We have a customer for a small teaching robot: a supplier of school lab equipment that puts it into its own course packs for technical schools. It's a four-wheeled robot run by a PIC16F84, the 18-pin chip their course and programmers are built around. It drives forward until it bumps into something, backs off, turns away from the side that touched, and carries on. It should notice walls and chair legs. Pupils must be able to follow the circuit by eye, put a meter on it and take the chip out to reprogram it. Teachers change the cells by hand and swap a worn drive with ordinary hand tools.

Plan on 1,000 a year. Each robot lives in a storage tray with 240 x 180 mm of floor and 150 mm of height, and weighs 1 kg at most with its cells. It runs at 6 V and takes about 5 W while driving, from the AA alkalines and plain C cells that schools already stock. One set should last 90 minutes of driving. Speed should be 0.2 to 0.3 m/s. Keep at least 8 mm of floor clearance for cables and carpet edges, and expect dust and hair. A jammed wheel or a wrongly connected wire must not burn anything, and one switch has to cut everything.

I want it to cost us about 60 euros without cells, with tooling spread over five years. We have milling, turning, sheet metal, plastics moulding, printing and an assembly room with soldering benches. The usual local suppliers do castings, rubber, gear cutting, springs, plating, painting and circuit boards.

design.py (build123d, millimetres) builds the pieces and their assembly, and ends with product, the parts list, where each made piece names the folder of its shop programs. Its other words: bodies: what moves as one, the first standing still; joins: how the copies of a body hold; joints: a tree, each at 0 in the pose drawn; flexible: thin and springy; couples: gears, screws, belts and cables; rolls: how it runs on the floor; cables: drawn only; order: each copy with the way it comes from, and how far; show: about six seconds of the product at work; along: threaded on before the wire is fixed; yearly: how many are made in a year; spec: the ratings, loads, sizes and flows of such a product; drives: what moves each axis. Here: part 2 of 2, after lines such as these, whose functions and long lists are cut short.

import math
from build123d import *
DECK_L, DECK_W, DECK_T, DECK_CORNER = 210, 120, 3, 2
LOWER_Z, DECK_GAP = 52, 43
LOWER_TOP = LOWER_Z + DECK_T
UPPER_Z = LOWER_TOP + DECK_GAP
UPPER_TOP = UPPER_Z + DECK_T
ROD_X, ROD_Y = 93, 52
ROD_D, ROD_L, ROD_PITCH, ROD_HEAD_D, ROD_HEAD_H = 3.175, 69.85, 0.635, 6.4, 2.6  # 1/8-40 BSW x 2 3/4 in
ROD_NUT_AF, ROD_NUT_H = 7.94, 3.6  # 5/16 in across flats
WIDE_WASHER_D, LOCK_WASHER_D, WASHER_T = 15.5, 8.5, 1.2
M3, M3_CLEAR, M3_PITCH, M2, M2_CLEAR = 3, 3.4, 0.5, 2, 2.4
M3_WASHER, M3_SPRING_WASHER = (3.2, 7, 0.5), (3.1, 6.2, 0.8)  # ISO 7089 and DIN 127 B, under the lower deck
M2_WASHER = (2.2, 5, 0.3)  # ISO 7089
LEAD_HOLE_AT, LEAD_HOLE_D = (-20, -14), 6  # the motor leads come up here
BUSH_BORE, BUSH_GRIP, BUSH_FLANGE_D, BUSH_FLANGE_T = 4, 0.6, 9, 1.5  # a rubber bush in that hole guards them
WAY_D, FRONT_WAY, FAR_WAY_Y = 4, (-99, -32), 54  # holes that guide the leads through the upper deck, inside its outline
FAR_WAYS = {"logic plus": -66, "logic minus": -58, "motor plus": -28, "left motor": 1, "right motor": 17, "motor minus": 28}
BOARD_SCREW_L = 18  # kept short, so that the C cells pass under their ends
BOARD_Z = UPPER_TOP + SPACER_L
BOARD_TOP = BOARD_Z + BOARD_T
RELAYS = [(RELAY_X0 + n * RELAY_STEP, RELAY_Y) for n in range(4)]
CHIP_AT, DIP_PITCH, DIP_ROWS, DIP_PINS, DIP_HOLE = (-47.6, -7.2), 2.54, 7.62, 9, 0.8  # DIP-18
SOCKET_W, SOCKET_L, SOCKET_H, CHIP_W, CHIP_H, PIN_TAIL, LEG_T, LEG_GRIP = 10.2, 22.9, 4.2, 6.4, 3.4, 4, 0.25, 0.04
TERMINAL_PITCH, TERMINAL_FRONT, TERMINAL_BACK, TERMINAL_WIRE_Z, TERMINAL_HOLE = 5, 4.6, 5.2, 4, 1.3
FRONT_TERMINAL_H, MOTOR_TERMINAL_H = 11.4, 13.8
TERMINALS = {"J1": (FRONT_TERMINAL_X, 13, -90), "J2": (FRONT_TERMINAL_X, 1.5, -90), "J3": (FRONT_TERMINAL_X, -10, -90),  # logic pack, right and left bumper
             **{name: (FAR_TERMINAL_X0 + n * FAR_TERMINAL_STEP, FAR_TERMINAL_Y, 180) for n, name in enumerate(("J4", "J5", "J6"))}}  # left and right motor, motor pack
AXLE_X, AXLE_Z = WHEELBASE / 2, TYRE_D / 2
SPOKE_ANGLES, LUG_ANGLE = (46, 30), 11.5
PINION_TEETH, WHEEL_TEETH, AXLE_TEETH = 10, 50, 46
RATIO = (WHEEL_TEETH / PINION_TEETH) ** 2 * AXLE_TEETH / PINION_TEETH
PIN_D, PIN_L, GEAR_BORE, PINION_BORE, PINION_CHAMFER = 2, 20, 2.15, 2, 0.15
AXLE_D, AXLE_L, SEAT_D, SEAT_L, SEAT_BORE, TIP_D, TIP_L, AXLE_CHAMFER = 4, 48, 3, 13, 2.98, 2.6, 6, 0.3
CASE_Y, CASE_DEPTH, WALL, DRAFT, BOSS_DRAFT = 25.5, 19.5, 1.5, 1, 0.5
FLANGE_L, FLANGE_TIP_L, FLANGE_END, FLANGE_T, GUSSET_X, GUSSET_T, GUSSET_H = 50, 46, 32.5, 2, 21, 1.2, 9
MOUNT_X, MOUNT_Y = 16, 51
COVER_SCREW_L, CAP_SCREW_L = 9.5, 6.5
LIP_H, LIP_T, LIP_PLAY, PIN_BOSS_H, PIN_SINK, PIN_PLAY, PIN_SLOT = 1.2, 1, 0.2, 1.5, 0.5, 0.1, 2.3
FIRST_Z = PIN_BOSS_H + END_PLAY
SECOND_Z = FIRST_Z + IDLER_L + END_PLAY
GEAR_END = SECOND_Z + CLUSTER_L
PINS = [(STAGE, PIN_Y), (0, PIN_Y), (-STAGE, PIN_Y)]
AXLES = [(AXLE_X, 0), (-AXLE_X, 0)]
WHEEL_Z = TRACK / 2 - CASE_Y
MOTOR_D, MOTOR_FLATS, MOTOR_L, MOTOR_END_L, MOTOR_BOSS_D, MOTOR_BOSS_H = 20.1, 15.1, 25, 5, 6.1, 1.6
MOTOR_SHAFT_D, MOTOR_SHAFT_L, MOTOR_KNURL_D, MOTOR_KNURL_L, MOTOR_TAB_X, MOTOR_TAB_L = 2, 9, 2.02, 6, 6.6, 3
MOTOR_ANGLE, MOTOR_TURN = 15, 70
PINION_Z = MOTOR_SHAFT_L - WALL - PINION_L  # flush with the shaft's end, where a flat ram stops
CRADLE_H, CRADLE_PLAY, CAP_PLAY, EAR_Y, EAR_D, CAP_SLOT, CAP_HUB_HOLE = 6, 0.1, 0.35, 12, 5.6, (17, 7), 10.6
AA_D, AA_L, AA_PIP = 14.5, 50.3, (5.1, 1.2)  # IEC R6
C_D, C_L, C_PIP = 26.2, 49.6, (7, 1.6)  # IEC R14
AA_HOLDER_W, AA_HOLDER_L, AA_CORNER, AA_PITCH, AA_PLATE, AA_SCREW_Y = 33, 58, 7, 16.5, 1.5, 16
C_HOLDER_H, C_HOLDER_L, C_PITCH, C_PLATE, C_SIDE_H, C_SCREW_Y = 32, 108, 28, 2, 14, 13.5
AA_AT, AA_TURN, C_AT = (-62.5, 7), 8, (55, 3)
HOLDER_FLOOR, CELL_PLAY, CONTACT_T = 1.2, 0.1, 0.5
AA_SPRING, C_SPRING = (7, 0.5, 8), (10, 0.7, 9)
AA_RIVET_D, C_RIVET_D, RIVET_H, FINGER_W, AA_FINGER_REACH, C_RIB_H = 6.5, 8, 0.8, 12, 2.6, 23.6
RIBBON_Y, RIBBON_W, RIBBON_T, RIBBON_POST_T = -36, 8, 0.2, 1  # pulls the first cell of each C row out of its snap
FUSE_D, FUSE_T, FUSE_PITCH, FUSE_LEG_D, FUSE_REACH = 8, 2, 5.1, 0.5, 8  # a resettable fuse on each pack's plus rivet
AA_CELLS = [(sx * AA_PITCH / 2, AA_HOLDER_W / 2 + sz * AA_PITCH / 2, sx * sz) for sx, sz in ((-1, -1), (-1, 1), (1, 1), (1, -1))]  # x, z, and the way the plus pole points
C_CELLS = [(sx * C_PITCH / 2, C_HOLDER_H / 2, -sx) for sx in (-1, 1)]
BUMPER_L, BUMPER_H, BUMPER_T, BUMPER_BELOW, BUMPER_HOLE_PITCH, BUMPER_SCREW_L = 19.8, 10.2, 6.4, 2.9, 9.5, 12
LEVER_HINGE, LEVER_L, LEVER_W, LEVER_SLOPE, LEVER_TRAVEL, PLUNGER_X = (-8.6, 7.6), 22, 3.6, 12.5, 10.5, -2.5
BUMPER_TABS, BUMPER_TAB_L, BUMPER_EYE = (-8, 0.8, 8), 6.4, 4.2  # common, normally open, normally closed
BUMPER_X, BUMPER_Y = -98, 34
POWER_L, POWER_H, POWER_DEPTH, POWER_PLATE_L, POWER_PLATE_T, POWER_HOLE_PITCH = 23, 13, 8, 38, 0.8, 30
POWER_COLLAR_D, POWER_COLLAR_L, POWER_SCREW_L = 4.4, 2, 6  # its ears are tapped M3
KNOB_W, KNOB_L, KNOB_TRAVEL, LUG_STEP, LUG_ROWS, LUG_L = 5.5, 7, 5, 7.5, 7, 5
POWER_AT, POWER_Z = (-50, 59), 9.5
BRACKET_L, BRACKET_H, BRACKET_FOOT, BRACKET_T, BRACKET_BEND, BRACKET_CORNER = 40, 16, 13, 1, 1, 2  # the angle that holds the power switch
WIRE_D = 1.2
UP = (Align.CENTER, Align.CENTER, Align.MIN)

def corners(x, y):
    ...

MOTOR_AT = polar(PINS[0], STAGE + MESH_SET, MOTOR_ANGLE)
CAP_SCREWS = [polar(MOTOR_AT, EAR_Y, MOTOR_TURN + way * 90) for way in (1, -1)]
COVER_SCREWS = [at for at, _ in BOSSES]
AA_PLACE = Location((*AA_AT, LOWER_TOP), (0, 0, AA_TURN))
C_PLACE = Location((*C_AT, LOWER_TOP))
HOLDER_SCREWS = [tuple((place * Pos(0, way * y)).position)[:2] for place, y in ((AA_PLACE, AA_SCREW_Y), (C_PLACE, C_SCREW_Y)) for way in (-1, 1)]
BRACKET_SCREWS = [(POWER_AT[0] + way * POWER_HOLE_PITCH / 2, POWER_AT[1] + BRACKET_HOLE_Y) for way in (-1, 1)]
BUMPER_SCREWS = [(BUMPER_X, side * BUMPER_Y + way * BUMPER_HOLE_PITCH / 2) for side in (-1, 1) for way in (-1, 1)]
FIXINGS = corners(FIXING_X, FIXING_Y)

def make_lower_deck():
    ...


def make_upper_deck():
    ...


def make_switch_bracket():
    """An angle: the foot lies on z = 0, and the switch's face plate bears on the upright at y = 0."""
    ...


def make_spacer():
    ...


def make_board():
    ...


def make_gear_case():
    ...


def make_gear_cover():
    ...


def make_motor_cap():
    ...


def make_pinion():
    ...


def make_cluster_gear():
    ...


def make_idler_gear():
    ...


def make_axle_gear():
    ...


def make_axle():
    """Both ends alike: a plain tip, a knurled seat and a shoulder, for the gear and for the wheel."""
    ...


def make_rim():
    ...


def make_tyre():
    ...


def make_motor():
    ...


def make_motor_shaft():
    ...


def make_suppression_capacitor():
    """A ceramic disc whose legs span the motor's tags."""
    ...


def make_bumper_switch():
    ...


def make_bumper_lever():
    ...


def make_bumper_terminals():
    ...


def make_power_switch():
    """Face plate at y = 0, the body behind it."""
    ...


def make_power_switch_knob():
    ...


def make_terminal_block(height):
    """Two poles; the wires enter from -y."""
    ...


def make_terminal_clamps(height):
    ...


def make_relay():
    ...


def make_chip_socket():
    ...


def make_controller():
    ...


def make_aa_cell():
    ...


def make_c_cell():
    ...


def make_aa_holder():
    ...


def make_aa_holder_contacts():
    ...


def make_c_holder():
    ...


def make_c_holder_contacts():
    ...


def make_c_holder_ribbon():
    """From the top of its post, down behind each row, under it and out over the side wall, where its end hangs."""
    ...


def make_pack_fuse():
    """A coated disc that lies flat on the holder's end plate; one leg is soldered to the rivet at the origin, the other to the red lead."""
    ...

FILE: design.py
# ---------------------------------------------------------------- bought: fasteners

def pan_screw(d, length, head_d, head_h, tip_d, tip_l):
    with BuildPart() as screw:
        with BuildSketch(Plane.XZ):
            with BuildLine():
                Polyline((0.29 * head_d, head_h), (0, head_h), (0, -length), (tip_d / 2, -length), (d / 2, tip_l - length), (d / 2, 0), (head_d / 2, 0), (head_d / 2, 0.45 * head_h))
                TangentArc((head_d / 2, 0.45 * head_h), (0.29 * head_d, head_h), tangent=(0, 1))
            make_face()
        revolve(axis=Axis.Z)
        with BuildSketch(Plane.XY.offset(head_h)):  # cross recess
            Rectangle(0.5 * head_d, 0.12 * head_d)
            Rectangle(0.12 * head_d, 0.5 * head_d)
        extrude(amount=-0.55 * head_h, mode=Mode.SUBTRACT)
    return screw.part


def make_m3_screw(length):  # ISO 7045
    return pan_screw(M3, length, 5.6, 2.4, 2.3, 0.36)


def make_m2_screw(length):  # ISO 7045
    return pan_screw(M2, length, 4, 1.6, 1.5, 0.24)


def make_tapping_screw(length):
    return pan_screw(2.2, length, 4.2, 1.83, 0.4, 1.76)


def make_rod():
    with BuildPart() as rod:
        with BuildSketch(Plane.XZ):
            with BuildLine():
                Polyline((0, ROD_HEAD_H), (0, -ROD_L), (ROD_D / 2 - 0.3, -ROD_L), (ROD_D / 2, 0.3 - ROD_L), (ROD_D / 2, 0), (ROD_HEAD_D / 2, 0))
                TangentArc((0, ROD_HEAD_H), (ROD_HEAD_D / 2, 0), tangent=(1, 0))
            make_face()
        revolve(axis=Axis.Z)
        with Locations((0, 0, ROD_HEAD_H)):
            Box(ROD_HEAD_D, 0.9, ROD_HEAD_H, mode=Mode.SUBTRACT)
    return rod.part


def nut(d, across_flats, height):
    with BuildPart() as body:
        Cylinder(across_flats / math.sqrt(3) + 0.05, height, align=UP)
        chamfer(body.edges().filter_by(GeomType.CIRCLE), 0.075 * across_flats)
        with BuildSketch():
            RegularPolygon(across_flats / 2, 6, major_radius=False)
            Circle(d / 2, mode=Mode.SUBTRACT)
        extrude(amount=height, mode=Mode.INTERSECT)
    return body.part


def make_m3_nut():  # ISO 4032
    return nut(M3, 5.5, 2.4)


def make_m2_nut():  # ISO 4032
    return nut(M2, 4, 1.6)


def make_rod_nut():
    return nut(ROD_D, ROD_NUT_AF, ROD_NUT_H)


def make_washer(hole, d, t):
    with BuildPart() as washer:
        Cylinder(d / 2, t, align=UP)
        Hole(hole / 2)
    return washer.part


def make_spring_washer(hole, d, t):
    """Pressed flat."""
    with BuildPart() as washer:
        add(make_washer(hole, d, t))
        with Locations(Location((d / 2, 0, t / 2), (30, 0, 0))):
            Box(d - 1, 0.3, 4 * t, mode=Mode.SUBTRACT)
    return washer.part


def make_cable_bush():
    with BuildPart() as bush:
        with BuildSketch(Plane.XZ):
            r = (LEAD_HOLE_D + BUSH_GRIP) / 2
            Polygon((BUSH_BORE / 2, -BUSH_FLANGE_T), (BUSH_FLANGE_D / 2, -BUSH_FLANGE_T), (BUSH_FLANGE_D / 2, 0), (r, 0), (r, DECK_T - 0.5), (r - 0.5, DECK_T), (BUSH_BORE / 2, DECK_T), align=None)
        revolve(axis=Axis.Z)
    return bush.part


def make_gear_pin():  # ISO 2338
    with BuildPart() as pin:
        Cylinder(PIN_D / 2, PIN_L, align=UP)
        chamfer(pin.edges().filter_by(GeomType.CIRCLE), 0.2)
    return pin.part


# ---------------------------------------------------------------- places

def meshed(driver_at, driver_turn, driver_teeth, at, teeth):
    """The turn at which a gear's gap meets its driver's tooth."""
    way = math.degrees(math.atan2(at[1] - driver_at[1], at[0] - driver_at[0]))
    return way + 180 + 180 / teeth - (driver_turn - way) * driver_teeth / teeth


IDLER_PINS = [PINS[0], PINS[2]]
IDLER_TURNS = [meshed(PINS[1], 0, PINION_TEETH, at, WHEEL_TEETH) for at in IDLER_PINS]
AXLE_TURNS = [meshed(pin, turn, WHEEL_TEETH, at, AXLE_TEETH) for pin, turn, at in zip(IDLER_PINS, IDLER_TURNS, AXLES)]
FIRST_TURN = meshed(PINS[1], 0, WHEEL_TEETH, PINS[0], PINION_TEETH)
PINION_TURN = meshed(PINS[0], FIRST_TURN, WHEEL_TEETH, MOTOR_AT, PINION_TEETH)

FLIP = Rot(180, 0, 0)
SIDES = [Rot(0, 0, turn) * Pos(0, -CASE_Y, AXLE_Z) * Rot(90, 0, 0) for turn in (0, 180)]  # left, right
MOTOR_PLACE = Location((*MOTOR_AT, -WALL), (0, 0, MOTOR_TURN))
BUMPER_Z = LOWER_TOP + BUMPER_T / 2
BUMPERS = [Pos(BUMPER_X, -BUMPER_Y, BUMPER_Z) * Rot(0, 0, -90) * FLIP, Pos(BUMPER_X, BUMPER_Y, BUMPER_Z) * Rot(0, 0, 90)]  # left, right
POWER_PLACE = Pos(*POWER_AT, LOWER_TOP + POWER_Z)
PACKS = {"AA": (AA_PLACE, AA_HOLDER_L, AA_CELLS), "C": (C_PLACE, C_HOLDER_L, C_CELLS)}
PLUS_RIVETS, MINUS_RIVETS = [{size: place * Pos(cells[k][0], length / 2 + RIVET_H, cells[k][1]) for size, (place, length, cells) in PACKS.items()} for k in (0, -1)]
RODS, MOUNTS = corners(ROD_X, ROD_Y), corners(MOUNT_X, MOUNT_Y)
SEATS = [(at, LOWER_Z - FLANGE_T) for at in MOUNTS] + [(at, LOWER_Z) for at in HOLDER_SCREWS + BRACKET_SCREWS]  # of the M3 washers
WASHERS_T = M3_WASHER[2] + M3_SPRING_WASHER[2]


def spot(at, z, turn=0):
    return Location((*at, z), (0, 0, turn))


TERMINAL_PLACES = {name: spot((x, y), BOARD_TOP, turn) for name, (x, y, turn) in TERMINALS.items()}


def cell_places(cells, length, plate, cell_l, in_line):
    return [Location((x, way * (length / 2 - plate - CONTACT_T - cell_l * (k + 1)), z), (-90 * way, 0, 0)) for x, z, way in cells for k in range(in_line)]


if __name__ == "__main__":
    case, cover, cap, axle, rim, tyre = make_gear_case(), make_gear_cover(), make_motor_cap(), make_axle(), make_rim(), make_tyre()
    pinion, cluster, idler, axle_gear, pin = make_pinion(), make_cluster_gear(), make_idler_gear(), make_axle_gear(), make_gear_pin()
    motor, shaft, capacitor = make_motor(), make_motor_shaft(), make_suppression_capacitor()
    rod, rod_nut, wide_washer, lock_washer, spacer = make_rod(), make_rod_nut(), make_washer(M3_CLEAR, WIDE_WASHER_D, WASHER_T), make_spring_washer(M3_CLEAR, LOCK_WASHER_D, WASHER_T), make_spacer()
    short_screw, long_screw, switch_screw, m3_nut = make_m3_screw(10), make_m3_screw(BOARD_SCREW_L), make_m3_screw(POWER_SCREW_L), make_m3_nut()
    m2_screw, m2_washer, m2_nut = make_m2_screw(BUMPER_SCREW_L), make_washer(*M2_WASHER), make_m2_nut()
    washer, spring_washer, cover_screw, cap_screw = make_washer(*M3_WASHER), make_spring_washer(*M3_SPRING_WASHER), make_tapping_screw(COVER_SCREW_L), make_tapping_screw(CAP_SCREW_L)
    bumper, lever, tabs, fuse, aa_cell, c_cell = make_bumper_switch(), make_bumper_lever(), make_bumper_terminals(), make_pack_fuse(), make_aa_cell(), make_c_cell()
    low_block, low_clamps, tall_block, tall_clamps = [make(height) for height in (FRONT_TERMINAL_H, MOTOR_TERMINAL_H) for make in (make_terminal_block, make_terminal_clamps)]
    relay, blocks = make_relay(), list(TERMINAL_PLACES.values())
    assembly = Compound(children=[
        Pos(0, 0, LOWER_Z) * make_lower_deck(),  # Lower deck-1
        Pos(0, 0, UPPER_Z) * make_upper_deck(),  # Upper deck-1
        *[spot(at, LOWER_Z - WASHER_T) * FLIP * rod for at in RODS],  # Rod screw
        *[spot(at, z) * wide_washer for z in (LOWER_TOP, UPPER_Z - WASHER_T, UPPER_TOP) for at in RODS],  # Wide washer
        *[spot(at, z) * lock_washer for z in (LOWER_Z - WASHER_T, UPPER_Z - 2 * WASHER_T, UPPER_TOP + WASHER_T) for at in RODS],  # Lock washer
        *[spot(at, z) * rod_nut for z in (LOWER_TOP + WASHER_T, UPPER_Z - 2 * WASHER_T - ROD_NUT_H, UPPER_TOP + 2 * WASHER_T) for at in RODS],  # Rod nut
        *[spot(at, UPPER_TOP) * spacer for at in FIXINGS],  # Spacer
        Pos(0, 0, BOARD_Z) * make_board(),  # Board-1
        *[place * low_block for place in blocks[:3]],  # Front terminal block
        *[place * low_clamps for place in blocks[:3]],  # Front terminal clamps
        *[place * tall_block for place in blocks[3:]],  # Motor terminal block
        *[place * tall_clamps for place in blocks[3:]],  # Motor terminal clamps
        *[spot(at, BOARD_TOP) * relay for at in RELAYS],  # Relay
        spot(CHIP_AT, BOARD_TOP) * make_chip_socket(),  # Chip socket-1
        spot(CHIP_AT, BOARD_TOP + SOCKET_H) * make_controller(),  # Controller-1
        *[spot(at, BOARD_TOP) * long_screw for at in FIXINGS],  # Board screw
        *[side * case for side in SIDES],  # Gear case
        *[side * cover for side in SIDES],  # Gear cover
        *[side * MOTOR_PLACE * Pos(0, 0, -CRADLE_H) * FLIP * cap for side in SIDES],  # Motor cap
        *[side * MOTOR_PLACE * motor for side in SIDES],  # Motor
        *[side * MOTOR_PLACE * shaft for side in SIDES],  # Motor shaft
        *[side * MOTOR_PLACE * Pos(0, 0, 0.6 - MOTOR_L - MOTOR_TAB_L) * capacitor for side in SIDES],  # Suppression capacitor
        *[side * spot(MOTOR_AT, PINION_Z, PINION_TURN) * pinion for side in SIDES],  # Pinion
        *[side * place * cluster for side in SIDES for place in (spot(PINS[0], FIRST_Z, FIRST_TURN), spot(PINS[1], SECOND_Z))],  # Cluster gear
        *[side * spot(at, GEAR_END, turn) * FLIP * idler for side in SIDES for at, turn in zip(IDLER_PINS, IDLER_TURNS)],  # Idler gear
        *[side * spot(at, GEAR_END, turn) * FLIP * axle_gear for side in SIDES for at, turn in zip(AXLES, AXLE_TURNS)],  # Axle gear
        *[side * spot(at, -PIN_SINK) * pin for side in SIDES for at in PINS],  # Gear pin
        *[side * spot(at, GEAR_END - SEAT_L) * axle for side in SIDES for at in AXLES],  # Axle
        *[side * spot(at, WHEEL_Z, turn) * rim for side in SIDES for at, turn in zip(AXLES, SPOKE_ANGLES)],  # Rim
        *[side * spot(at, WHEEL_Z, LUG_ANGLE) * tyre for side in SIDES for at in AXLES],  # Tyre
        *[side * spot(at, -WALL) * FLIP * cover_screw for side in SIDES for at in COVER_SCREWS],  # Cover screw
        *[side * spot(at, -2 * WALL - CRADLE_H) * FLIP * cap_screw for side in SIDES for at in CAP_SCREWS],  # Cap screw
        spot(LEAD_HOLE_AT, LOWER_Z) * make_cable_bush(),  # Cable bush-1
        *[spot(at, z) * FLIP * washer for at, z in SEATS],  # Washer
        *[spot(at, z - M3_WASHER[2]) * FLIP * spring_washer for at, z in SEATS],  # Spring washer
        *[spot(at, LOWER_Z - FLANGE_T - WASHERS_T) * FLIP * short_screw for at in MOUNTS],  # Gearbox screw
        spot(MOUNTS[0], LOWER_TOP) * m3_nut,  # Brass nut-1
        *[spot(at, LOWER_TOP) * m3_nut for at in MOUNTS[1:]],  # Gearbox nut
        AA_PLACE * make_aa_holder(),  # AA holder-1
        AA_PLACE * make_aa_holder_contacts(),  # AA holder contacts-1
        *[AA_PLACE * place * aa_cell for place in cell_places(AA_CELLS, AA_HOLDER_L, AA_PLATE, AA_L, 1)],  # AA cell
        C_PLACE * make_c_holder(),  # C holder-1
        C_PLACE * make_c_holder_contacts(),  # C holder contacts-1
        C_PLACE * Pos(0, RIBBON_Y) * make_c_holder_ribbon(),  # C holder ribbon-1
        *[place * fuse for place in PLUS_RIVETS.values()],  # Pack fuse
        *[C_PLACE * place * c_cell for place in cell_places(C_CELLS, C_HOLDER_L, C_PLATE, C_L, 2)],  # C cell
        *[spot(at, LOWER_TOP + HOLDER_FLOOR) * short_screw for at in HOLDER_SCREWS],  # Holder screw
        *[spot(at, LOWER_Z - WASHERS_T) * FLIP * m3_nut for at in HOLDER_SCREWS],  # Holder nut
        *[place * bumper for place in BUMPERS],  # Bumper switch
        *[place * lever for place in BUMPERS],  # Bumper lever
        *[place * tabs for place in BUMPERS],  # Bumper terminals
        *[spot(at, LOWER_TOP + BUMPER_T) * m2_screw for at in BUMPER_SCREWS],  # Bumper screw
        *[spot(at, LOWER_Z) * FLIP * m2_washer for at in BUMPER_SCREWS],  # Bumper washer
        *[spot(at, LOWER_Z - M2_WASHER[2]) * FLIP * m2_nut for at in BUMPER_SCREWS],  # Bumper nut
        spot(POWER_AT, LOWER_TOP) * make_switch_bracket(),  # Switch bracket-1
        *[spot(at, LOWER_TOP + BRACKET_T) * short_screw for at in BRACKET_SCREWS],  # Bracket screw
        *[spot(at, LOWER_Z - WASHERS_T) * FLIP * m3_nut for at in BRACKET_SCREWS],  # Bracket nut
        *[POWER_PLACE * Location((way * POWER_HOLE_PITCH / 2, BRACKET_T, 0), (-90, 0, 0)) * switch_screw for way in (-1, 1)],  # Switch screw
        POWER_PLACE * make_power_switch(),  # Power switch-1
        POWER_PLACE * make_power_switch_knob(),  # Power switch knob-1
    ])


# ---------------------------------------------------------------- product

def point(place, x=0, y=0, z=0):
    return [round(v, 3) for v in (place * Pos(x, y, z)).position]


def copies(name, *numbers):
    return [f"{name}-{n}" for n in numbers]


def drive_train(s):
    """Bodies, joints, couples, joins and assembly steps of one side: 0 is the left, 1 the right."""
    side, place, out = ("left", "right")[s], SIDES[s], (-1, 1)[s]
    one, pair = s + 1, (2 * s + 1, 2 * s + 2)
    ends = ("rear", "front") if s == 0 else ("front", "rear")  # the motor's end first
    wheels, idlers = [f"{side} {end} wheel" for end in ends], [f"{side} {end} idler" for end in ends]
    first, second, rotor = f"{side} first gear", f"{side} second gear", f"{side} rotor"
    moving = [(name, at, [f"{piece}-{n}" for piece in ("Axle", "Axle gear", "Rim", "Tyre")]) for name, at, n in zip(wheels, AXLES, pair)]
    moving += [(name, at, [f"Idler gear-{n}"]) for name, at, n in zip(idlers, IDLER_PINS, pair)]
    moving += [(name, at, [f"Cluster gear-{n}"]) for name, at, n in zip((first, second), PINS, pair)]
    moving += [(rotor, MOTOR_AT, [f"Motor shaft-{one}", f"Pinion-{one}"])]
    gear = {name: parts[1 if len(parts) > 1 else 0] for name, _, parts in moving}
    meshes = [(idlers[0], wheels[0], AXLE_TEETH, WHEEL_TEETH), (second, idlers[0], WHEEL_TEETH, PINION_TEETH), (idlers[1], second, PINION_TEETH, WHEEL_TEETH),
              (wheels[1], idlers[1], WHEEL_TEETH, AXLE_TEETH), (first, second, WHEEL_TEETH, PINION_TEETH), (rotor, first, WHEEL_TEETH, PINION_TEETH)]
    inside, outside = [0, -out, 0], [0, out, 0]
    steps = [{"group": f"axle {n}", "steps": [{"put": [f"Axle-{n}"]}, {"put": [f"Axle gear-{n}"], "from": inside, "travel": 16}]} for n in pair]
    steps += [{"group": f"wheel {n}", "steps": [{"put": [f"Rim-{n}"]}, {"put": [f"Tyre-{n}"], "from": inside, "travel": 20}]} for n in pair]
    steps += [{"group": f"{side} motor", "steps": [
        {"put": [f"Motor-{one}", f"Motor shaft-{one}"]},
        {"put": [f"Pinion-{one}"], "from": outside, "travel": 12},  # pressed flush, with an anvil under the shaft's rear end
        {"put": [f"Suppression capacitor-{one}"], "from": inside, "travel": 8}]}]
    steps += [{"group": f"{side} cover", "steps": [
        {"put": [f"Gear cover-{one}"]},
        {"put": [f"@{side} motor"], "from": inside, "travel": 20},
        {"put": [f"Motor cap-{one}"], "from": inside, "travel": 26},
        {"put": copies("Cap screw", *pair), "from": inside, "travel": 28}]}]
    steps += [{"group": f"{side} drive", "steps": [
        {"put": [f"Gear case-{one}"]},
        {"put": copies("Gear pin", *range(3 * s + 1, 3 * s + 4)), "from": inside, "travel": 22},
        *[{"put": [f"@axle {n}"], "from": inside, "travel": 54} for n in pair],
        {"put": copies("Idler gear", *pair), "from": inside, "travel": 22},
        *[{"put": [f"Cluster gear-{n}"], "from": inside, "travel": 22} for n in pair[::-1]],
        {"put": [f"@{side} cover"], "from": inside, "travel": 16},
        {"put": copies("Cover screw", *range(4 * s + 1, 4 * s + 5)), "from": inside, "travel": 40},
        *[{"put": [f"@wheel {n}"], "from": outside, "travel": 16} for n in pair]]}]
    return {
        "bodies": {name: parts for name, _, parts in moving},
        "joints": [{"name": name, "type": "hinge", "on": "frame", "moves": name, "at": point(place, *at, GEAR_END), "axis": [0, -1, 0]} for name, at, _ in moving],
        "couples": [{"follows": a, "drive": b, "ratio": -teeth_b / teeth_a, "between": [gear[a], gear[b]]} for a, b, teeth_b, teeth_a in meshes],
        "joins": [[f"{a}-{n}", f"{b}-{n}", "press"] for n in pair for a, b in (("Axle gear", "Axle"), ("Rim", "Axle"), ("Tyre", "Rim"))]
        + [[f"Pinion-{one}", f"Motor shaft-{one}", "press"], [f"Suppression capacitor-{one}", f"Motor-{one}", "solder"]],
        "wheels": [[name, f"Tyre-{n}"] for name, n in zip(wheels, pair)],
        # With 6 V at the motor: 0.7 mN m at best efficiency and 3.6 at stall, three quarters of it left after the meshes; 10,000 rpm under load
        "drive": {"joint": wheels[0], "by": [f"Motor-{one}", f"Motor shaft-{one}"], "rated": round(0.0007 * RATIO * 0.75, 2), "peak": round(0.0036 * RATIO * 0.75, 1), "speed": round(10000 * 6 / RATIO, -1), "brake": False},
        "steps": steps}


def lead(colour, start, heading, *way, ending):
    """A wire from start, through the points of way, into its last point along ending."""
    points = [Vector(*p) for p in (start, *way)]
    ways = [Vector(*heading), *[(c - b).normalized() + (b - a).normalized() for a, b, c in zip(points, points[1:], points[2:])], Vector(*ending)]
    return {"d": WIRE_D, "finish": f"{colour} plastic", "through": [["frame", [round(v, 2) for v in p], [round(v, 3) for v in w.normalized()]] for p, w in zip(points, ways)]}


def terminal(name, pin):
    """Straight into a screw terminal on the board, and on past its screw."""
    return [point(TERMINAL_PLACES[name], (pin - 1.5) * TERMINAL_PITCH, y, TERMINAL_WIRE_Z) for y in (-9, -TERMINAL_FRONT, 2)]


def bumper_tab(side, tab):
    return point(BUMPERS[side], BUMPER_TABS[tab], -BUMPER_BELOW - BUMPER_TAB_L)


def bumper_eye(side, tab):
    return point(BUMPERS[side], BUMPER_TABS[tab], -BUMPER_BELOW - BUMPER_EYE)


def power_lug(column, row):
    return point(POWER_PLACE, column * LUG_STEP, -POWER_DEPTH - LUG_L, row * LUG_ROWS / 2)


def motor_tag(side, way):
    return point(SIDES[side] * MOTOR_PLACE, way * MOTOR_TAB_X, 0, -MOTOR_L - MOTOR_TAB_L)


def fuse_leg(size):
    return point(PLUS_RIVETS[size], -1, FUSE_LEG_D / 2, FUSE_PITCH)


def up_through(at, dx=0, dy=0):
    """Up through a hole in the upper deck."""
    return [(at[0] + dx * WIRE_D * 0.6, at[1] + dy * WIRE_D * 0.6, z) for z in (UPPER_Z - 2, UPPER_TOP + 2)]


def far_way(name, dx=0):
    return up_through((FAR_WAYS[name], FAR_WAY_Y), dx)


def lead_hole(dx, dy):
    """Up through the bush, four in a bunch; they fan out on both sides."""
    return [(LEAD_HOLE_AT[0] + dx * WIRE_D * spread, LEAD_HOLE_AT[1] + dy * WIRE_D * spread, z) for z, spread in ((LOWER_Z - 7, 1), (LOWER_Z - BUSH_FLANGE_T, 0.55), (LOWER_TOP, 0.55), (LOWER_TOP + 5, 0.8))]


def aa_move(sideways, up=0):
    return point(Rot(0, 0, AA_TURN), sideways, 0, up)


def c_way(row, slide=0):
    """A C cell's way out, row -1 forward and row 1 rearward: out of the snap, along the trough, over the wall, and out between the rods."""
    moves = [[3.3 * row, 0, 8.3]] + [[0, -slide, 0]] * bool(slide) + [[7.7 * row, 0, 3.3]]
    return moves + ([[40, 0, 0]] if row > 0 else [[-20, 0, 0], [0, -80, 0]])


LEFT, RIGHT = drive_train(0), drive_train(1)
CREAM, RED, VIOLET, BLACK = "#dcc078", "#b01818", "#6a3aa0", "#181818"
REARWARD, LEFTWARD = (1, 0, 0), (0, -1, 0)
ABOVE, BELOW = [0, 0, 1], [0, 0, -1]
MOTOR = "small brushed DC motor 130, 6 V, 12500 rpm, knurled shaft"
BUMPER = f"subminiature microswitch with lever, 20 x 10, 5 A, solder, lever {LEVER_L}"
POWER = "panel slide switch DPDT, 23 x 13, 3 A, solder lugs, ears tapped M3"
FRONT_TERMINAL, MOTOR_TERMINAL = (f"terminal block, 2 poles, pcb 5.00 mm, 1.5 mm2, {height} high, 10 A" for height in (FRONT_TERMINAL_H, MOTOR_TERMINAL_H))
AA_HOLDER = f"battery holder 4 x AA, two by two, 6 V, springs {AA_SPRING[2]} mm free"
C_HOLDER = f"battery holder 4 x C, two rows of two, 6 V, springs {C_SPRING[2]} mm free, with pull ribbon"

product = {
    "name": "Four-wheeled PIC hobby robot",
    "yearly": 1000,
    "pieces": {
        "Lower deck": {"folder": "lower_deck", "material": "acrylic", "finish": "#1f3f8f plastic"},
        "Upper deck": {"folder": "upper_deck", "material": "acrylic", "finish": "#2e8a1c clear",
                       "threads": [{"male": False, "d": M3, "pitch": M3_PITCH, "from": [x, y, DECK_T], "to": [x, y, 0]} for x, y in FIXINGS]},
        "Switch bracket": {"folder": "switch_bracket", "material": "steel DC01", "finish": "blackened steel"},
        "Spacer": {"folder": "spacer", "material": "brass C360", "finish": "brass"},
        "Board": {"folder": "board", "material": "FR4", "finish": "#d4b428 plastic"},
        "Gear case": {"folder": "gear_case", "material": "ABS", "finish": "black plastic"},
        "Gear cover": {"folder": "gear_cover", "material": "ABS", "finish": "black plastic"},
        "Motor cap": {"folder": "motor_cap", "material": "ABS", "finish": "black plastic"},
        "Pinion": {"folder": "pinion", "material": "brass C360", "finish": "brass"},
        "Cluster gear": {"folder": "cluster_gear", "material": "acetal (POM)", "finish": "white plastic"},
        "Idler gear": {"folder": "idler_gear", "material": "acetal (POM)", "finish": "white plastic"},
        "Axle gear": {"folder": "axle_gear", "material": "acetal (POM)", "finish": "white plastic"},
        "Axle": {"folder": "axle", "material": "free-cutting steel 11SMnPb30", "finish": "nickel"},
        "Rim": {"folder": "rim", "material": "PA6", "finish": "#e4e0dc paint"},
        "Tyre": {"folder": "tyre", "material": "rubber NR", "finish": "black rubber"},
        "Motor": {"bought": MOTOR, "material": "steel", "finish": "zinc steel", "grams": 16.6},
        "Motor shaft": {"bought": MOTOR, "material": "steel", "finish": "steel", "grams": 0.27},
        "Suppression capacitor": {"bought": "ceramic disc capacitor 100 nF 50 V", "material": "ceramic, tinned copper leads", "finish": "#c8782a plastic", "grams": 0.2},
        "Front terminal block": {"bought": FRONT_TERMINAL, "material": "pa66", "finish": "#7c8c58 plastic", "grams": 0.7},
        "Front terminal clamps": {"bought": FRONT_TERMINAL, "material": "brass, tinned", "finish": "tin", "grams": 1.4},
        "Motor terminal block": {"bought": MOTOR_TERMINAL, "material": "pa66", "finish": "#4c9a2c plastic", "grams": 0.9},
        "Motor terminal clamps": {"bought": MOTOR_TERMINAL, "material": "brass, tinned", "finish": "tin", "grams": 1.6},
        "Relay": {"bought": "pcb relay SRD form C, coil 6 V 100 ohm, contacts 10 A", "material": "pbt", "finish": "black plastic", "grams": 9},
        "Chip socket": {"bought": "IC socket DIP-18, 7.62", "material": "pbt", "finish": "black plastic", "grams": 0.9},
        "Controller": {"bought": "microcontroller PIC16F84-04/P, 4 to 6 V, DIP-18", "material": "epoxy", "finish": "black plastic", "grams": 1.3},
        "Gear pin": {"bought": f"ISO2338 {PIN_D}x{PIN_L}"},
        "Cover screw": {"bought": f"TAPPING 2.2x{COVER_SCREW_L}"},
        "Cap screw": {"bought": f"TAPPING 2.2x{CAP_SCREW_L}"},
        "Gearbox screw": {"bought": "ISO7045 M3x10", "finish": "blackened steel"},
        "Gearbox nut": {"bought": "ISO4032 M3"},
        "Brass nut": {"bought": "ISO4032 M3", "finish": "brass"},
        "Holder screw": {"bought": "ISO7045 M3x10", "finish": "blackened steel"},
        "Holder nut": {"bought": "ISO4032 M3"},
        "Washer": {"bought": "ISO7089 M3"},
        "Spring washer": {"bought": "spring lock washer M3, DIN 127 B, 3.1 x 6.2 x 0.8", "material": "spring steel", "finish": "zinc steel", "grams": 0.11},
        "Bracket screw": {"bought": "ISO7045 M3x10", "finish": "blackened steel"},
        "Bracket nut": {"bought": "ISO4032 M3"},
        "Switch screw": {"bought": f"ISO7045 M3x{POWER_SCREW_L}"},
        "Bumper screw": {"bought": f"ISO7045 M2x{BUMPER_SCREW_L}", "finish": "blackened steel"},
        "Bumper washer": {"bought": "ISO7089 M2"},
        "Bumper nut": {"bought": "ISO4032 M2"},
        "Cable bush": {"bought": f"push-in rubber cable bush for a {LEAD_HOLE_D} mm hole, bore {BUSH_BORE}", "material": "rubber", "finish": "black rubber", "grams": 0.2},
        "Board screw": {"bought": f"ISO7045 M3x{BOARD_SCREW_L}", "finish": "brass"},
        "Rod screw": {"bought": "slotted round head machine screw 1/8-40 x 2 3/4 in", "material": "steel", "finish": "zinc steel", "grams": 3.9,
                      "threads": [{"male": True, "d": ROD_D, "pitch": ROD_PITCH, "from": [0, 0, 0], "to": [0, 0, -ROD_L]}]},
        "Rod nut": {"bought": "hexagon nut 1/8-40, 5/16 in across flats", "material": "steel", "finish": "zinc steel", "grams": 1.3,
                    "threads": [{"male": False, "d": ROD_D, "pitch": ROD_PITCH, "from": [0, 0, 0], "to": [0, 0, ROD_NUT_H]}]},
        "Wide washer": {"bought": "penny washer 1/8 x 5/8 in", "material": "steel", "finish": "zinc steel", "grams": 1.7},
        "Lock washer": {"bought": "spring lock washer 1/8 in", "material": "spring steel", "finish": "zinc steel", "grams": 0.4},
        "AA holder": {"bought": AA_HOLDER, "material": "PP", "finish": "#e2d2b4 plastic", "grams": 11},
        "AA holder contacts": {"bought": AA_HOLDER, "material": "spring steel, nickel plated", "finish": "nickel", "grams": 3, "flexible": True},
        "AA cell": {"bought": "AA cell LR6, alkaline, 1.5 V 2.5 Ah", "material": "steel", "finish": "#e8e4dc paint", "grams": 23},
        "C holder": {"bought": C_HOLDER, "material": "PP", "finish": "#ecd8c0 plastic", "grams": 19},
        "C holder contacts": {"bought": C_HOLDER, "material": "spring steel, nickel plated", "finish": "nickel", "grams": 4, "flexible": True},
        "C holder ribbon": {"bought": C_HOLDER, "material": "polyester fabric", "finish": "#ecd8c0 fabric", "grams": 0.2, "flexible": True},
        "C cell": {"bought": "C cell R14, zinc chloride, 1.5 V 3 Ah", "material": "steel", "finish": "#e8e4dc paint", "grams": 48},
        "Pack fuse": {"bought": "resettable fuse, radial PTC, holds 1.1 A, trips at 2.2 A, 30 V", "material": "epoxy, tinned copper leads", "finish": "#d8b020 plastic", "grams": 0.3},
        "Bumper switch": {"bought": BUMPER, "material": "pbt", "finish": "black plastic", "grams": 1.3},
        "Bumper lever": {"bought": BUMPER, "material": "stainless steel 301", "finish": "blackened steel", "grams": 0.18},
        "Bumper terminals": {"bought": BUMPER, "material": "brass", "finish": "brass", "grams": 0.28},
        "Power switch": {"bought": POWER, "material": "steel", "finish": "blackened steel", "grams": 4.5,
                         "threads": [{"male": False, "d": M3, "pitch": M3_PITCH, "from": [way * POWER_HOLE_PITCH / 2, 0, 0], "to": [way * POWER_HOLE_PITCH / 2, -POWER_COLLAR_L, 0]} for way in (-1, 1)]},
        "Power switch knob": {"bought": POWER, "material": "pom", "finish": "black plastic", "grams": 0.4},
    },
    "bodies": {"frame": ["Lower deck-1"], **LEFT["bodies"], **RIGHT["bodies"],
               "left bumper": ["Bumper lever-1"], "right bumper": ["Bumper lever-2"], "power knob": ["Power switch knob-1"]},
    "joins": LEFT["joins"] + RIGHT["joins"]
    + [[part, "Board-1", "solder"] for part in copies("Front terminal clamps", 1, 2, 3) + copies("Motor terminal clamps", 1, 2, 3) + copies("Relay", 1, 2, 3, 4) + ["Chip socket-1"]]
    + [["Controller-1", "Chip socket-1", "press"], ["Cable bush-1", "Lower deck-1", "press"]]
    + [[f"Pack fuse-{n}", f"{size} holder contacts-1", "solder"] for n, size in enumerate(PACKS, 1)]
    + [[f"{size} cell-{n}", f"{size} holder-1", "snap"] for size in PACKS for n in (1, 2, 3, 4)],
    "joints": LEFT["joints"] + RIGHT["joints"] + [  # the levers' springs and the slider's detent are inside the bought switches
        *[{"name": name, "type": "hinge", "on": "frame", "moves": name, "at": point(place, *LEVER_HINGE), "axis": axis, "range": [0, LEVER_TRAVEL]}
          for name, place, axis in zip(("left bumper", "right bumper"), BUMPERS, (ABOVE, BELOW))],
        {"name": "power", "type": "slide", "on": "frame", "moves": "power knob", "at": point(POWER_PLACE), "axis": [-1, 0, 0], "range": [0, KNOB_TRAVEL]}],
    "couples": LEFT["couples"] + RIGHT["couples"],
    "rolls": {"along": [-1, 0, 0], "wheels": LEFT["wheels"] + RIGHT["wheels"]},
    "drives": [LEFT["drive"], RIGHT["drive"]],

    # Logic rail: four alkaline AA cells, 6 V, 0.25 A with all four coils on; through its pack fuse (1.1 A) and the switch's lower pole to J1. D5 drops it for the PIC, with 100 uF on
    # each side: 5.9 V on fresh cells with the coils off; at 1.25 V and 0.25 ohm a cell, with all coils on, the PIC still has 4.05 V and the coils 4.7 V.
    # Motor rail: four C cells, 6 V, 0.6 A running and 1.3 A with both motors stalled; through its pack fuse (1.1 A) and the switch's upper pole to J6 and the reversing relays K3 and K4.
    # Left motor: fuse F1, relay K1 (10 A), J4. Right motor: fuse F2, relay K2, J5. F1 and F2 hold 0.3 A and trip at 0.6; behind its fuse a motor takes 0.28 A at its rated torque and 0.7 A stalled.
    # A motor that is switched off is shorted by its relay, so that its side holds while the other drives round it. Red and violet go to pin 1 of every terminal.
    # Right bumper: J2, RA2. Left bumper: J3, RB3.
    # The slide switch is the stop: it cuts both rails. There are no friction brakes or encoders. All wire is 0.25 mm2, good for 3 A.
    # Every lead stays inside the decks' outline, and out of the ways by which the cells come out; so the AA pack's leads leave at its far end and not along its open side
    "cables": [
        lead(RED, fuse_leg("AA"), (-0.9, 0.2, 0.3), (-81, 40, 76), (-76, 42, 91), (-62, 42, 95), (-49, 42, 91), (-46, 42.5, 80), (-42, 42, 71), (-32, 41.5, 69), (-26, 41.5, 63), (-32, 42, 56.5), (-44, 42, 58), power_lug(0, -1), ending=(-0.6, 0.7, 0.4)),
        lead(VIOLET, power_lug(-1, -1), (-0.8, -0.5, 0.4), (-64, 45, 69), (-66, 51, 85), *far_way("logic plus"), (-66.5, 50, 112), (-69, 38, 121), (-75, 25, 121), (-74, 18.5, 119), *terminal("J1", 1), ending=REARWARD),
        lead(BLACK, point(MINUS_RIVETS["AA"]), (0, 0.7, 0.7), (-55, 42.5, 74), (-56.5, 51, 87), *far_way("logic minus"), (-60, 50, 111), (-71, 37, 118), (-78, 23, 121), (-75, 12.5, 119), *terminal("J1", 2), ending=REARWARD),
        lead(RED, fuse_leg("C"), (-1, 0, 0), (23, 57.8, 73.5), (-4, 49, 66.5), (-26, 45, 68.5), (-41, 44, 71), power_lug(0, 1), ending=(-0.7, 0.5, -0.4)),
        lead(VIOLET, power_lug(-1, 1), (0.6, -0.3, 0.7), (-48, 46.5, 75), (-41, 51, 85), (-32, 53.5, 90), *far_way("motor plus"), (-23, 51, 109), (2, 44, 108), (22, 42, 111), (27, 35.5, 116.5), *terminal("J6", 1), ending=LEFTWARD),
        lead(BLACK, point(MINUS_RIVETS["C"]), (-0.6, 0.3, 0.8), (59, 58.8, 79), (42, 58.8, 82), (30.5, 58, 89), *far_way("motor minus"), (27, 50, 112), (23, 39, 119), *terminal("J6", 2), ending=LEFTWARD),
        lead(RED, motor_tag(0, 1), (0, 1, 0), (25, 11, 45), (8, 4, 42), (-12, -8, 38.5), *lead_hole(1, 1), (-17.5, -7, 66.5), (-15, 8, 66), (-10, 32, 69), (0, 51, 86), *far_way("left motor", 1), (-2, 50, 111.5), (-17, 39, 117.5), *terminal("J4", 1), ending=LEFTWARD),
        lead(BLACK, motor_tag(0, -1), (0, 1, 0), (20, 11, 33.5), (4, 0, 35), (-12, -13, 37.5), *lead_hole(1, -1), (-18, -9, 69), (-20, 24, 70), (-6, 50, 84), *far_way("left motor", -1), (-5, 51, 112), (-22, 39, 117.5), *terminal("J4", 2), ending=LEFTWARD),
        lead(RED, motor_tag(1, 1), (0, -1, 0), (-33, -13, 39.5), (-27, -15.5, 39), *lead_hole(-1, 1), (-21, -6, 70), (-8, 18, 74), (11, 47, 83), *far_way("right motor", 1), (15, 49, 112), (5.5, 39, 118), *terminal("J5", 1), ending=LEFTWARD),
        lead(BLACK, motor_tag(1, -1), (0, -1, 0), (-24, -13, 36), *lead_hole(-1, -1), (-20.5, -9, 71.5), (-10, 16, 76), (8, 46, 84), *far_way("right motor", -1), (12, 50, 112.5), (0.5, 39, 118), *terminal("J5", 2), ending=LEFTWARD),
        lead(CREAM, bumper_tab(0, 0), (1, -0.3, 0.3), (-80, -30.5, 63.5), (-79, -31, 73), (-87, -31, 83), (-96, -31, 90), *up_through(FRONT_WAY, 1, 1), (-95, -26, 113), (-87, -15, 121), (-77, -8, 122), *terminal("J3", 1), ending=REARWARD),
        lead(CREAM, bumper_tab(0, 1), REARWARD, (-78, -35.5, 63), (-77, -35, 74), (-86, -34, 82), (-96, -33, 89), *up_through(FRONT_WAY, 1, -1), (-94.5, -29, 112), (-86, -19, 119.5), (-76, -13, 122), *terminal("J3", 2), ending=REARWARD),
        lead(CREAM, bumper_eye(1, 0), (0, -1, -0.2), (-90, 14, 56), (-88, -10, 56), (-85, -23, 56.2), (-77, -31, 61), (-76.5, -29.5, 72), (-88, -29, 80), (-98, -30.5, 89), *up_through(FRONT_WAY, -1, 1), (-99, -24, 116), (-92, -10, 123.5),
             (-79, -1.5, 123), *terminal("J2", 2), ending=REARWARD),
        lead(CREAM, bumper_eye(1, 1), (0, -1, 0.5), (-91.5, 26, 60.7), (-92, 12, 56.4), (-89.5, -10, 56), (-85.5, -26, 56), (-76, -33, 59), (-74.5, -32.5, 71), (-88, -32.5, 78), (-98.5, -33, 88), *up_through(FRONT_WAY, -1, -1),
             (-100.5, -25, 117), (-94, -8, 124.5), (-79, 3.5, 123), *terminal("J2", 1), ending=REARWARD)],
    # The leads are soldered to motors, holders and switches before these go in, and clamped to the board last; no step lists them
    "order": [
        *LEFT["steps"], *RIGHT["steps"],
        {"group": "control board", "steps": [
            {"put": ["Board-1"]},
            {"put": ["Chip socket-1"], "from": ABOVE, "travel": 10},
            {"put": copies("Relay", 1, 2, 3, 4), "from": ABOVE, "travel": 22},
            *[{"put": [f"{row} terminal block-{n}", f"{row} terminal clamps-{n}"], "from": ABOVE, "travel": 20} for row in ("Front", "Motor") for n in (1, 2, 3)],
            {"put": ["Controller-1"], "from": ABOVE, "travel": 15}]},
        {"group": "AA pack", "steps": [{"put": ["AA holder-1", "AA holder contacts-1"]}, {"put": ["Pack fuse-1"], "from": [0, 1, 0], "travel": 10}]},
        {"group": "C pack", "steps": [{"put": ["C holder-1", "C holder contacts-1", "C holder ribbon-1"]}, {"put": ["Pack fuse-2"], "from": [0, 1, 0], "travel": 10}]},
        {"put": ["Lower deck-1"]},
        {"put": ["Cable bush-1"], "from": BELOW, "travel": 6},
        {"put": ["Switch bracket-1"], "from": ABOVE, "travel": 10},
        {"put": copies("Bracket screw", 1, 2), "from": ABOVE, "travel": 30},
        *[{"put": copies(name, 9, 10), "from": BELOW, "travel": 10} for name in ("Washer", "Spring washer")],
        {"put": copies("Bracket nut", 1, 2), "from": BELOW, "travel": 10},
        {"put": ["Power switch-1", "Power switch knob-1"], "from": [0, -1, 0], "travel": 25},
        {"put": copies("Switch screw", 1, 2), "from": [0, 1, 0], "travel": 12},
        *[{"put": [f"Bumper switch-{n}", f"Bumper lever-{n}", f"Bumper terminals-{n}"], "from": ABOVE, "travel": 15} for n in (1, 2)],
        {"put": copies("Bumper screw", 1, 2, 3, 4), "from": ABOVE, "travel": 15},
        *[{"put": copies(name, 1, 2, 3, 4), "from": BELOW, "travel": 10} for name in ("Bumper washer", "Bumper nut")],
        *[{"put": [f"@{side} drive"], "from": BELOW, "travel": 20} for side in ("left", "right")],
        *[{"put": copies(name, 1, 2, 3, 4), "from": BELOW, "travel": 50} for name in ("Washer", "Spring washer")],
        {"put": copies("Gearbox screw", 1, 2, 3, 4), "from": BELOW, "travel": 50},
        {"put": ["Brass nut-1", *copies("Gearbox nut", 1, 2, 3)], "from": ABOVE, "travel": 8},
        *[{"put": [f"@{size} pack"], "from": ABOVE, "travel": 20} for size in PACKS],
        {"put": copies("Holder screw", 1, 2, 3, 4), "from": ABOVE, "travel": 45},
        *[{"put": copies(name, 5, 6, 7, 8), "from": BELOW, "travel": 10} for name in ("Washer", "Spring washer")],
        {"put": copies("Holder nut", 1, 2, 3, 4), "from": BELOW, "travel": 10},
        {"put": copies("Lock washer", 1, 2, 3, 4), "from": BELOW, "travel": 10},
        {"put": copies("Rod screw", 1, 2, 3, 4), "from": BELOW, "travel": 72},
        {"put": copies("Wide washer", 1, 2, 3, 4), "from": ABOVE, "travel": 70},
        {"put": copies("Rod nut", 1, 2, 3, 4), "from": ABOVE, "travel": 70},
        {"put": copies("Rod nut", 5, 6, 7, 8), "from": ABOVE, "travel": 32},
        {"put": copies("Lock washer", 5, 6, 7, 8), "from": ABOVE, "travel": 30},
        {"put": copies("Wide washer", 5, 6, 7, 8), "from": ABOVE, "travel": 30},
        {"put": ["Upper deck-1"], "from": ABOVE, "travel": 30},
        {"put": copies("Wide washer", 9, 10, 11, 12), "from": ABOVE, "travel": 25},
        {"put": copies("Lock washer", 9, 10, 11, 12), "from": ABOVE, "travel": 25},
        {"put": copies("Rod nut", 9, 10, 11, 12), "from": ABOVE, "travel": 25},
        {"put": copies("Spacer", 1, 2, 3, 4), "from": ABOVE, "travel": 10},
        {"put": ["@control board"], "from": ABOVE, "travel": 15},
        {"put": copies("Board screw", 1, 2, 3, 4), "from": ABOVE, "travel": 25},
        # The cells go in last, between the decks, as they are changed
        {"put": ["AA cell-1"], "path": [aa_move(-6), aa_move(-4, 8), [-45, 0, 0]]},
        {"put": ["AA cell-2"], "path": [aa_move(-10), [-45, 0, 0]]},
        {"put": copies("AA cell", 3, 4), "path": [aa_move(17), point(Rot(0, 0, AA_TURN), 0, -105)]},
        *[{"put": [f"C cell-{n}"], "path": c_way(row, slide)} for n, row, slide in ((1, -1, 45), (2, -1, 0), (4, 1, 40), (3, 1, 0))]],
    "show": [{"move": {"power": KNOB_TRAVEL}, "seconds": 0.5}, {"move": {"roll": 240}, "seconds": 1.3}, {"move": {"left bumper": LEVER_TRAVEL}, "seconds": 0.3},
             {"move": {"roll": 60, "left bumper": 0}, "seconds": 1}, {"move": {"roll": 300}, "seconds": 1.3}, {"move": {"right bumper": LEVER_TRAVEL}, "seconds": 0.3},
             {"move": {"roll": 0, "right bumper": 0}, "seconds": 1.5}],
    "spec": {"grams": 800, "volts": 6, "watts": 5, "size": [215, 160, None]},
}
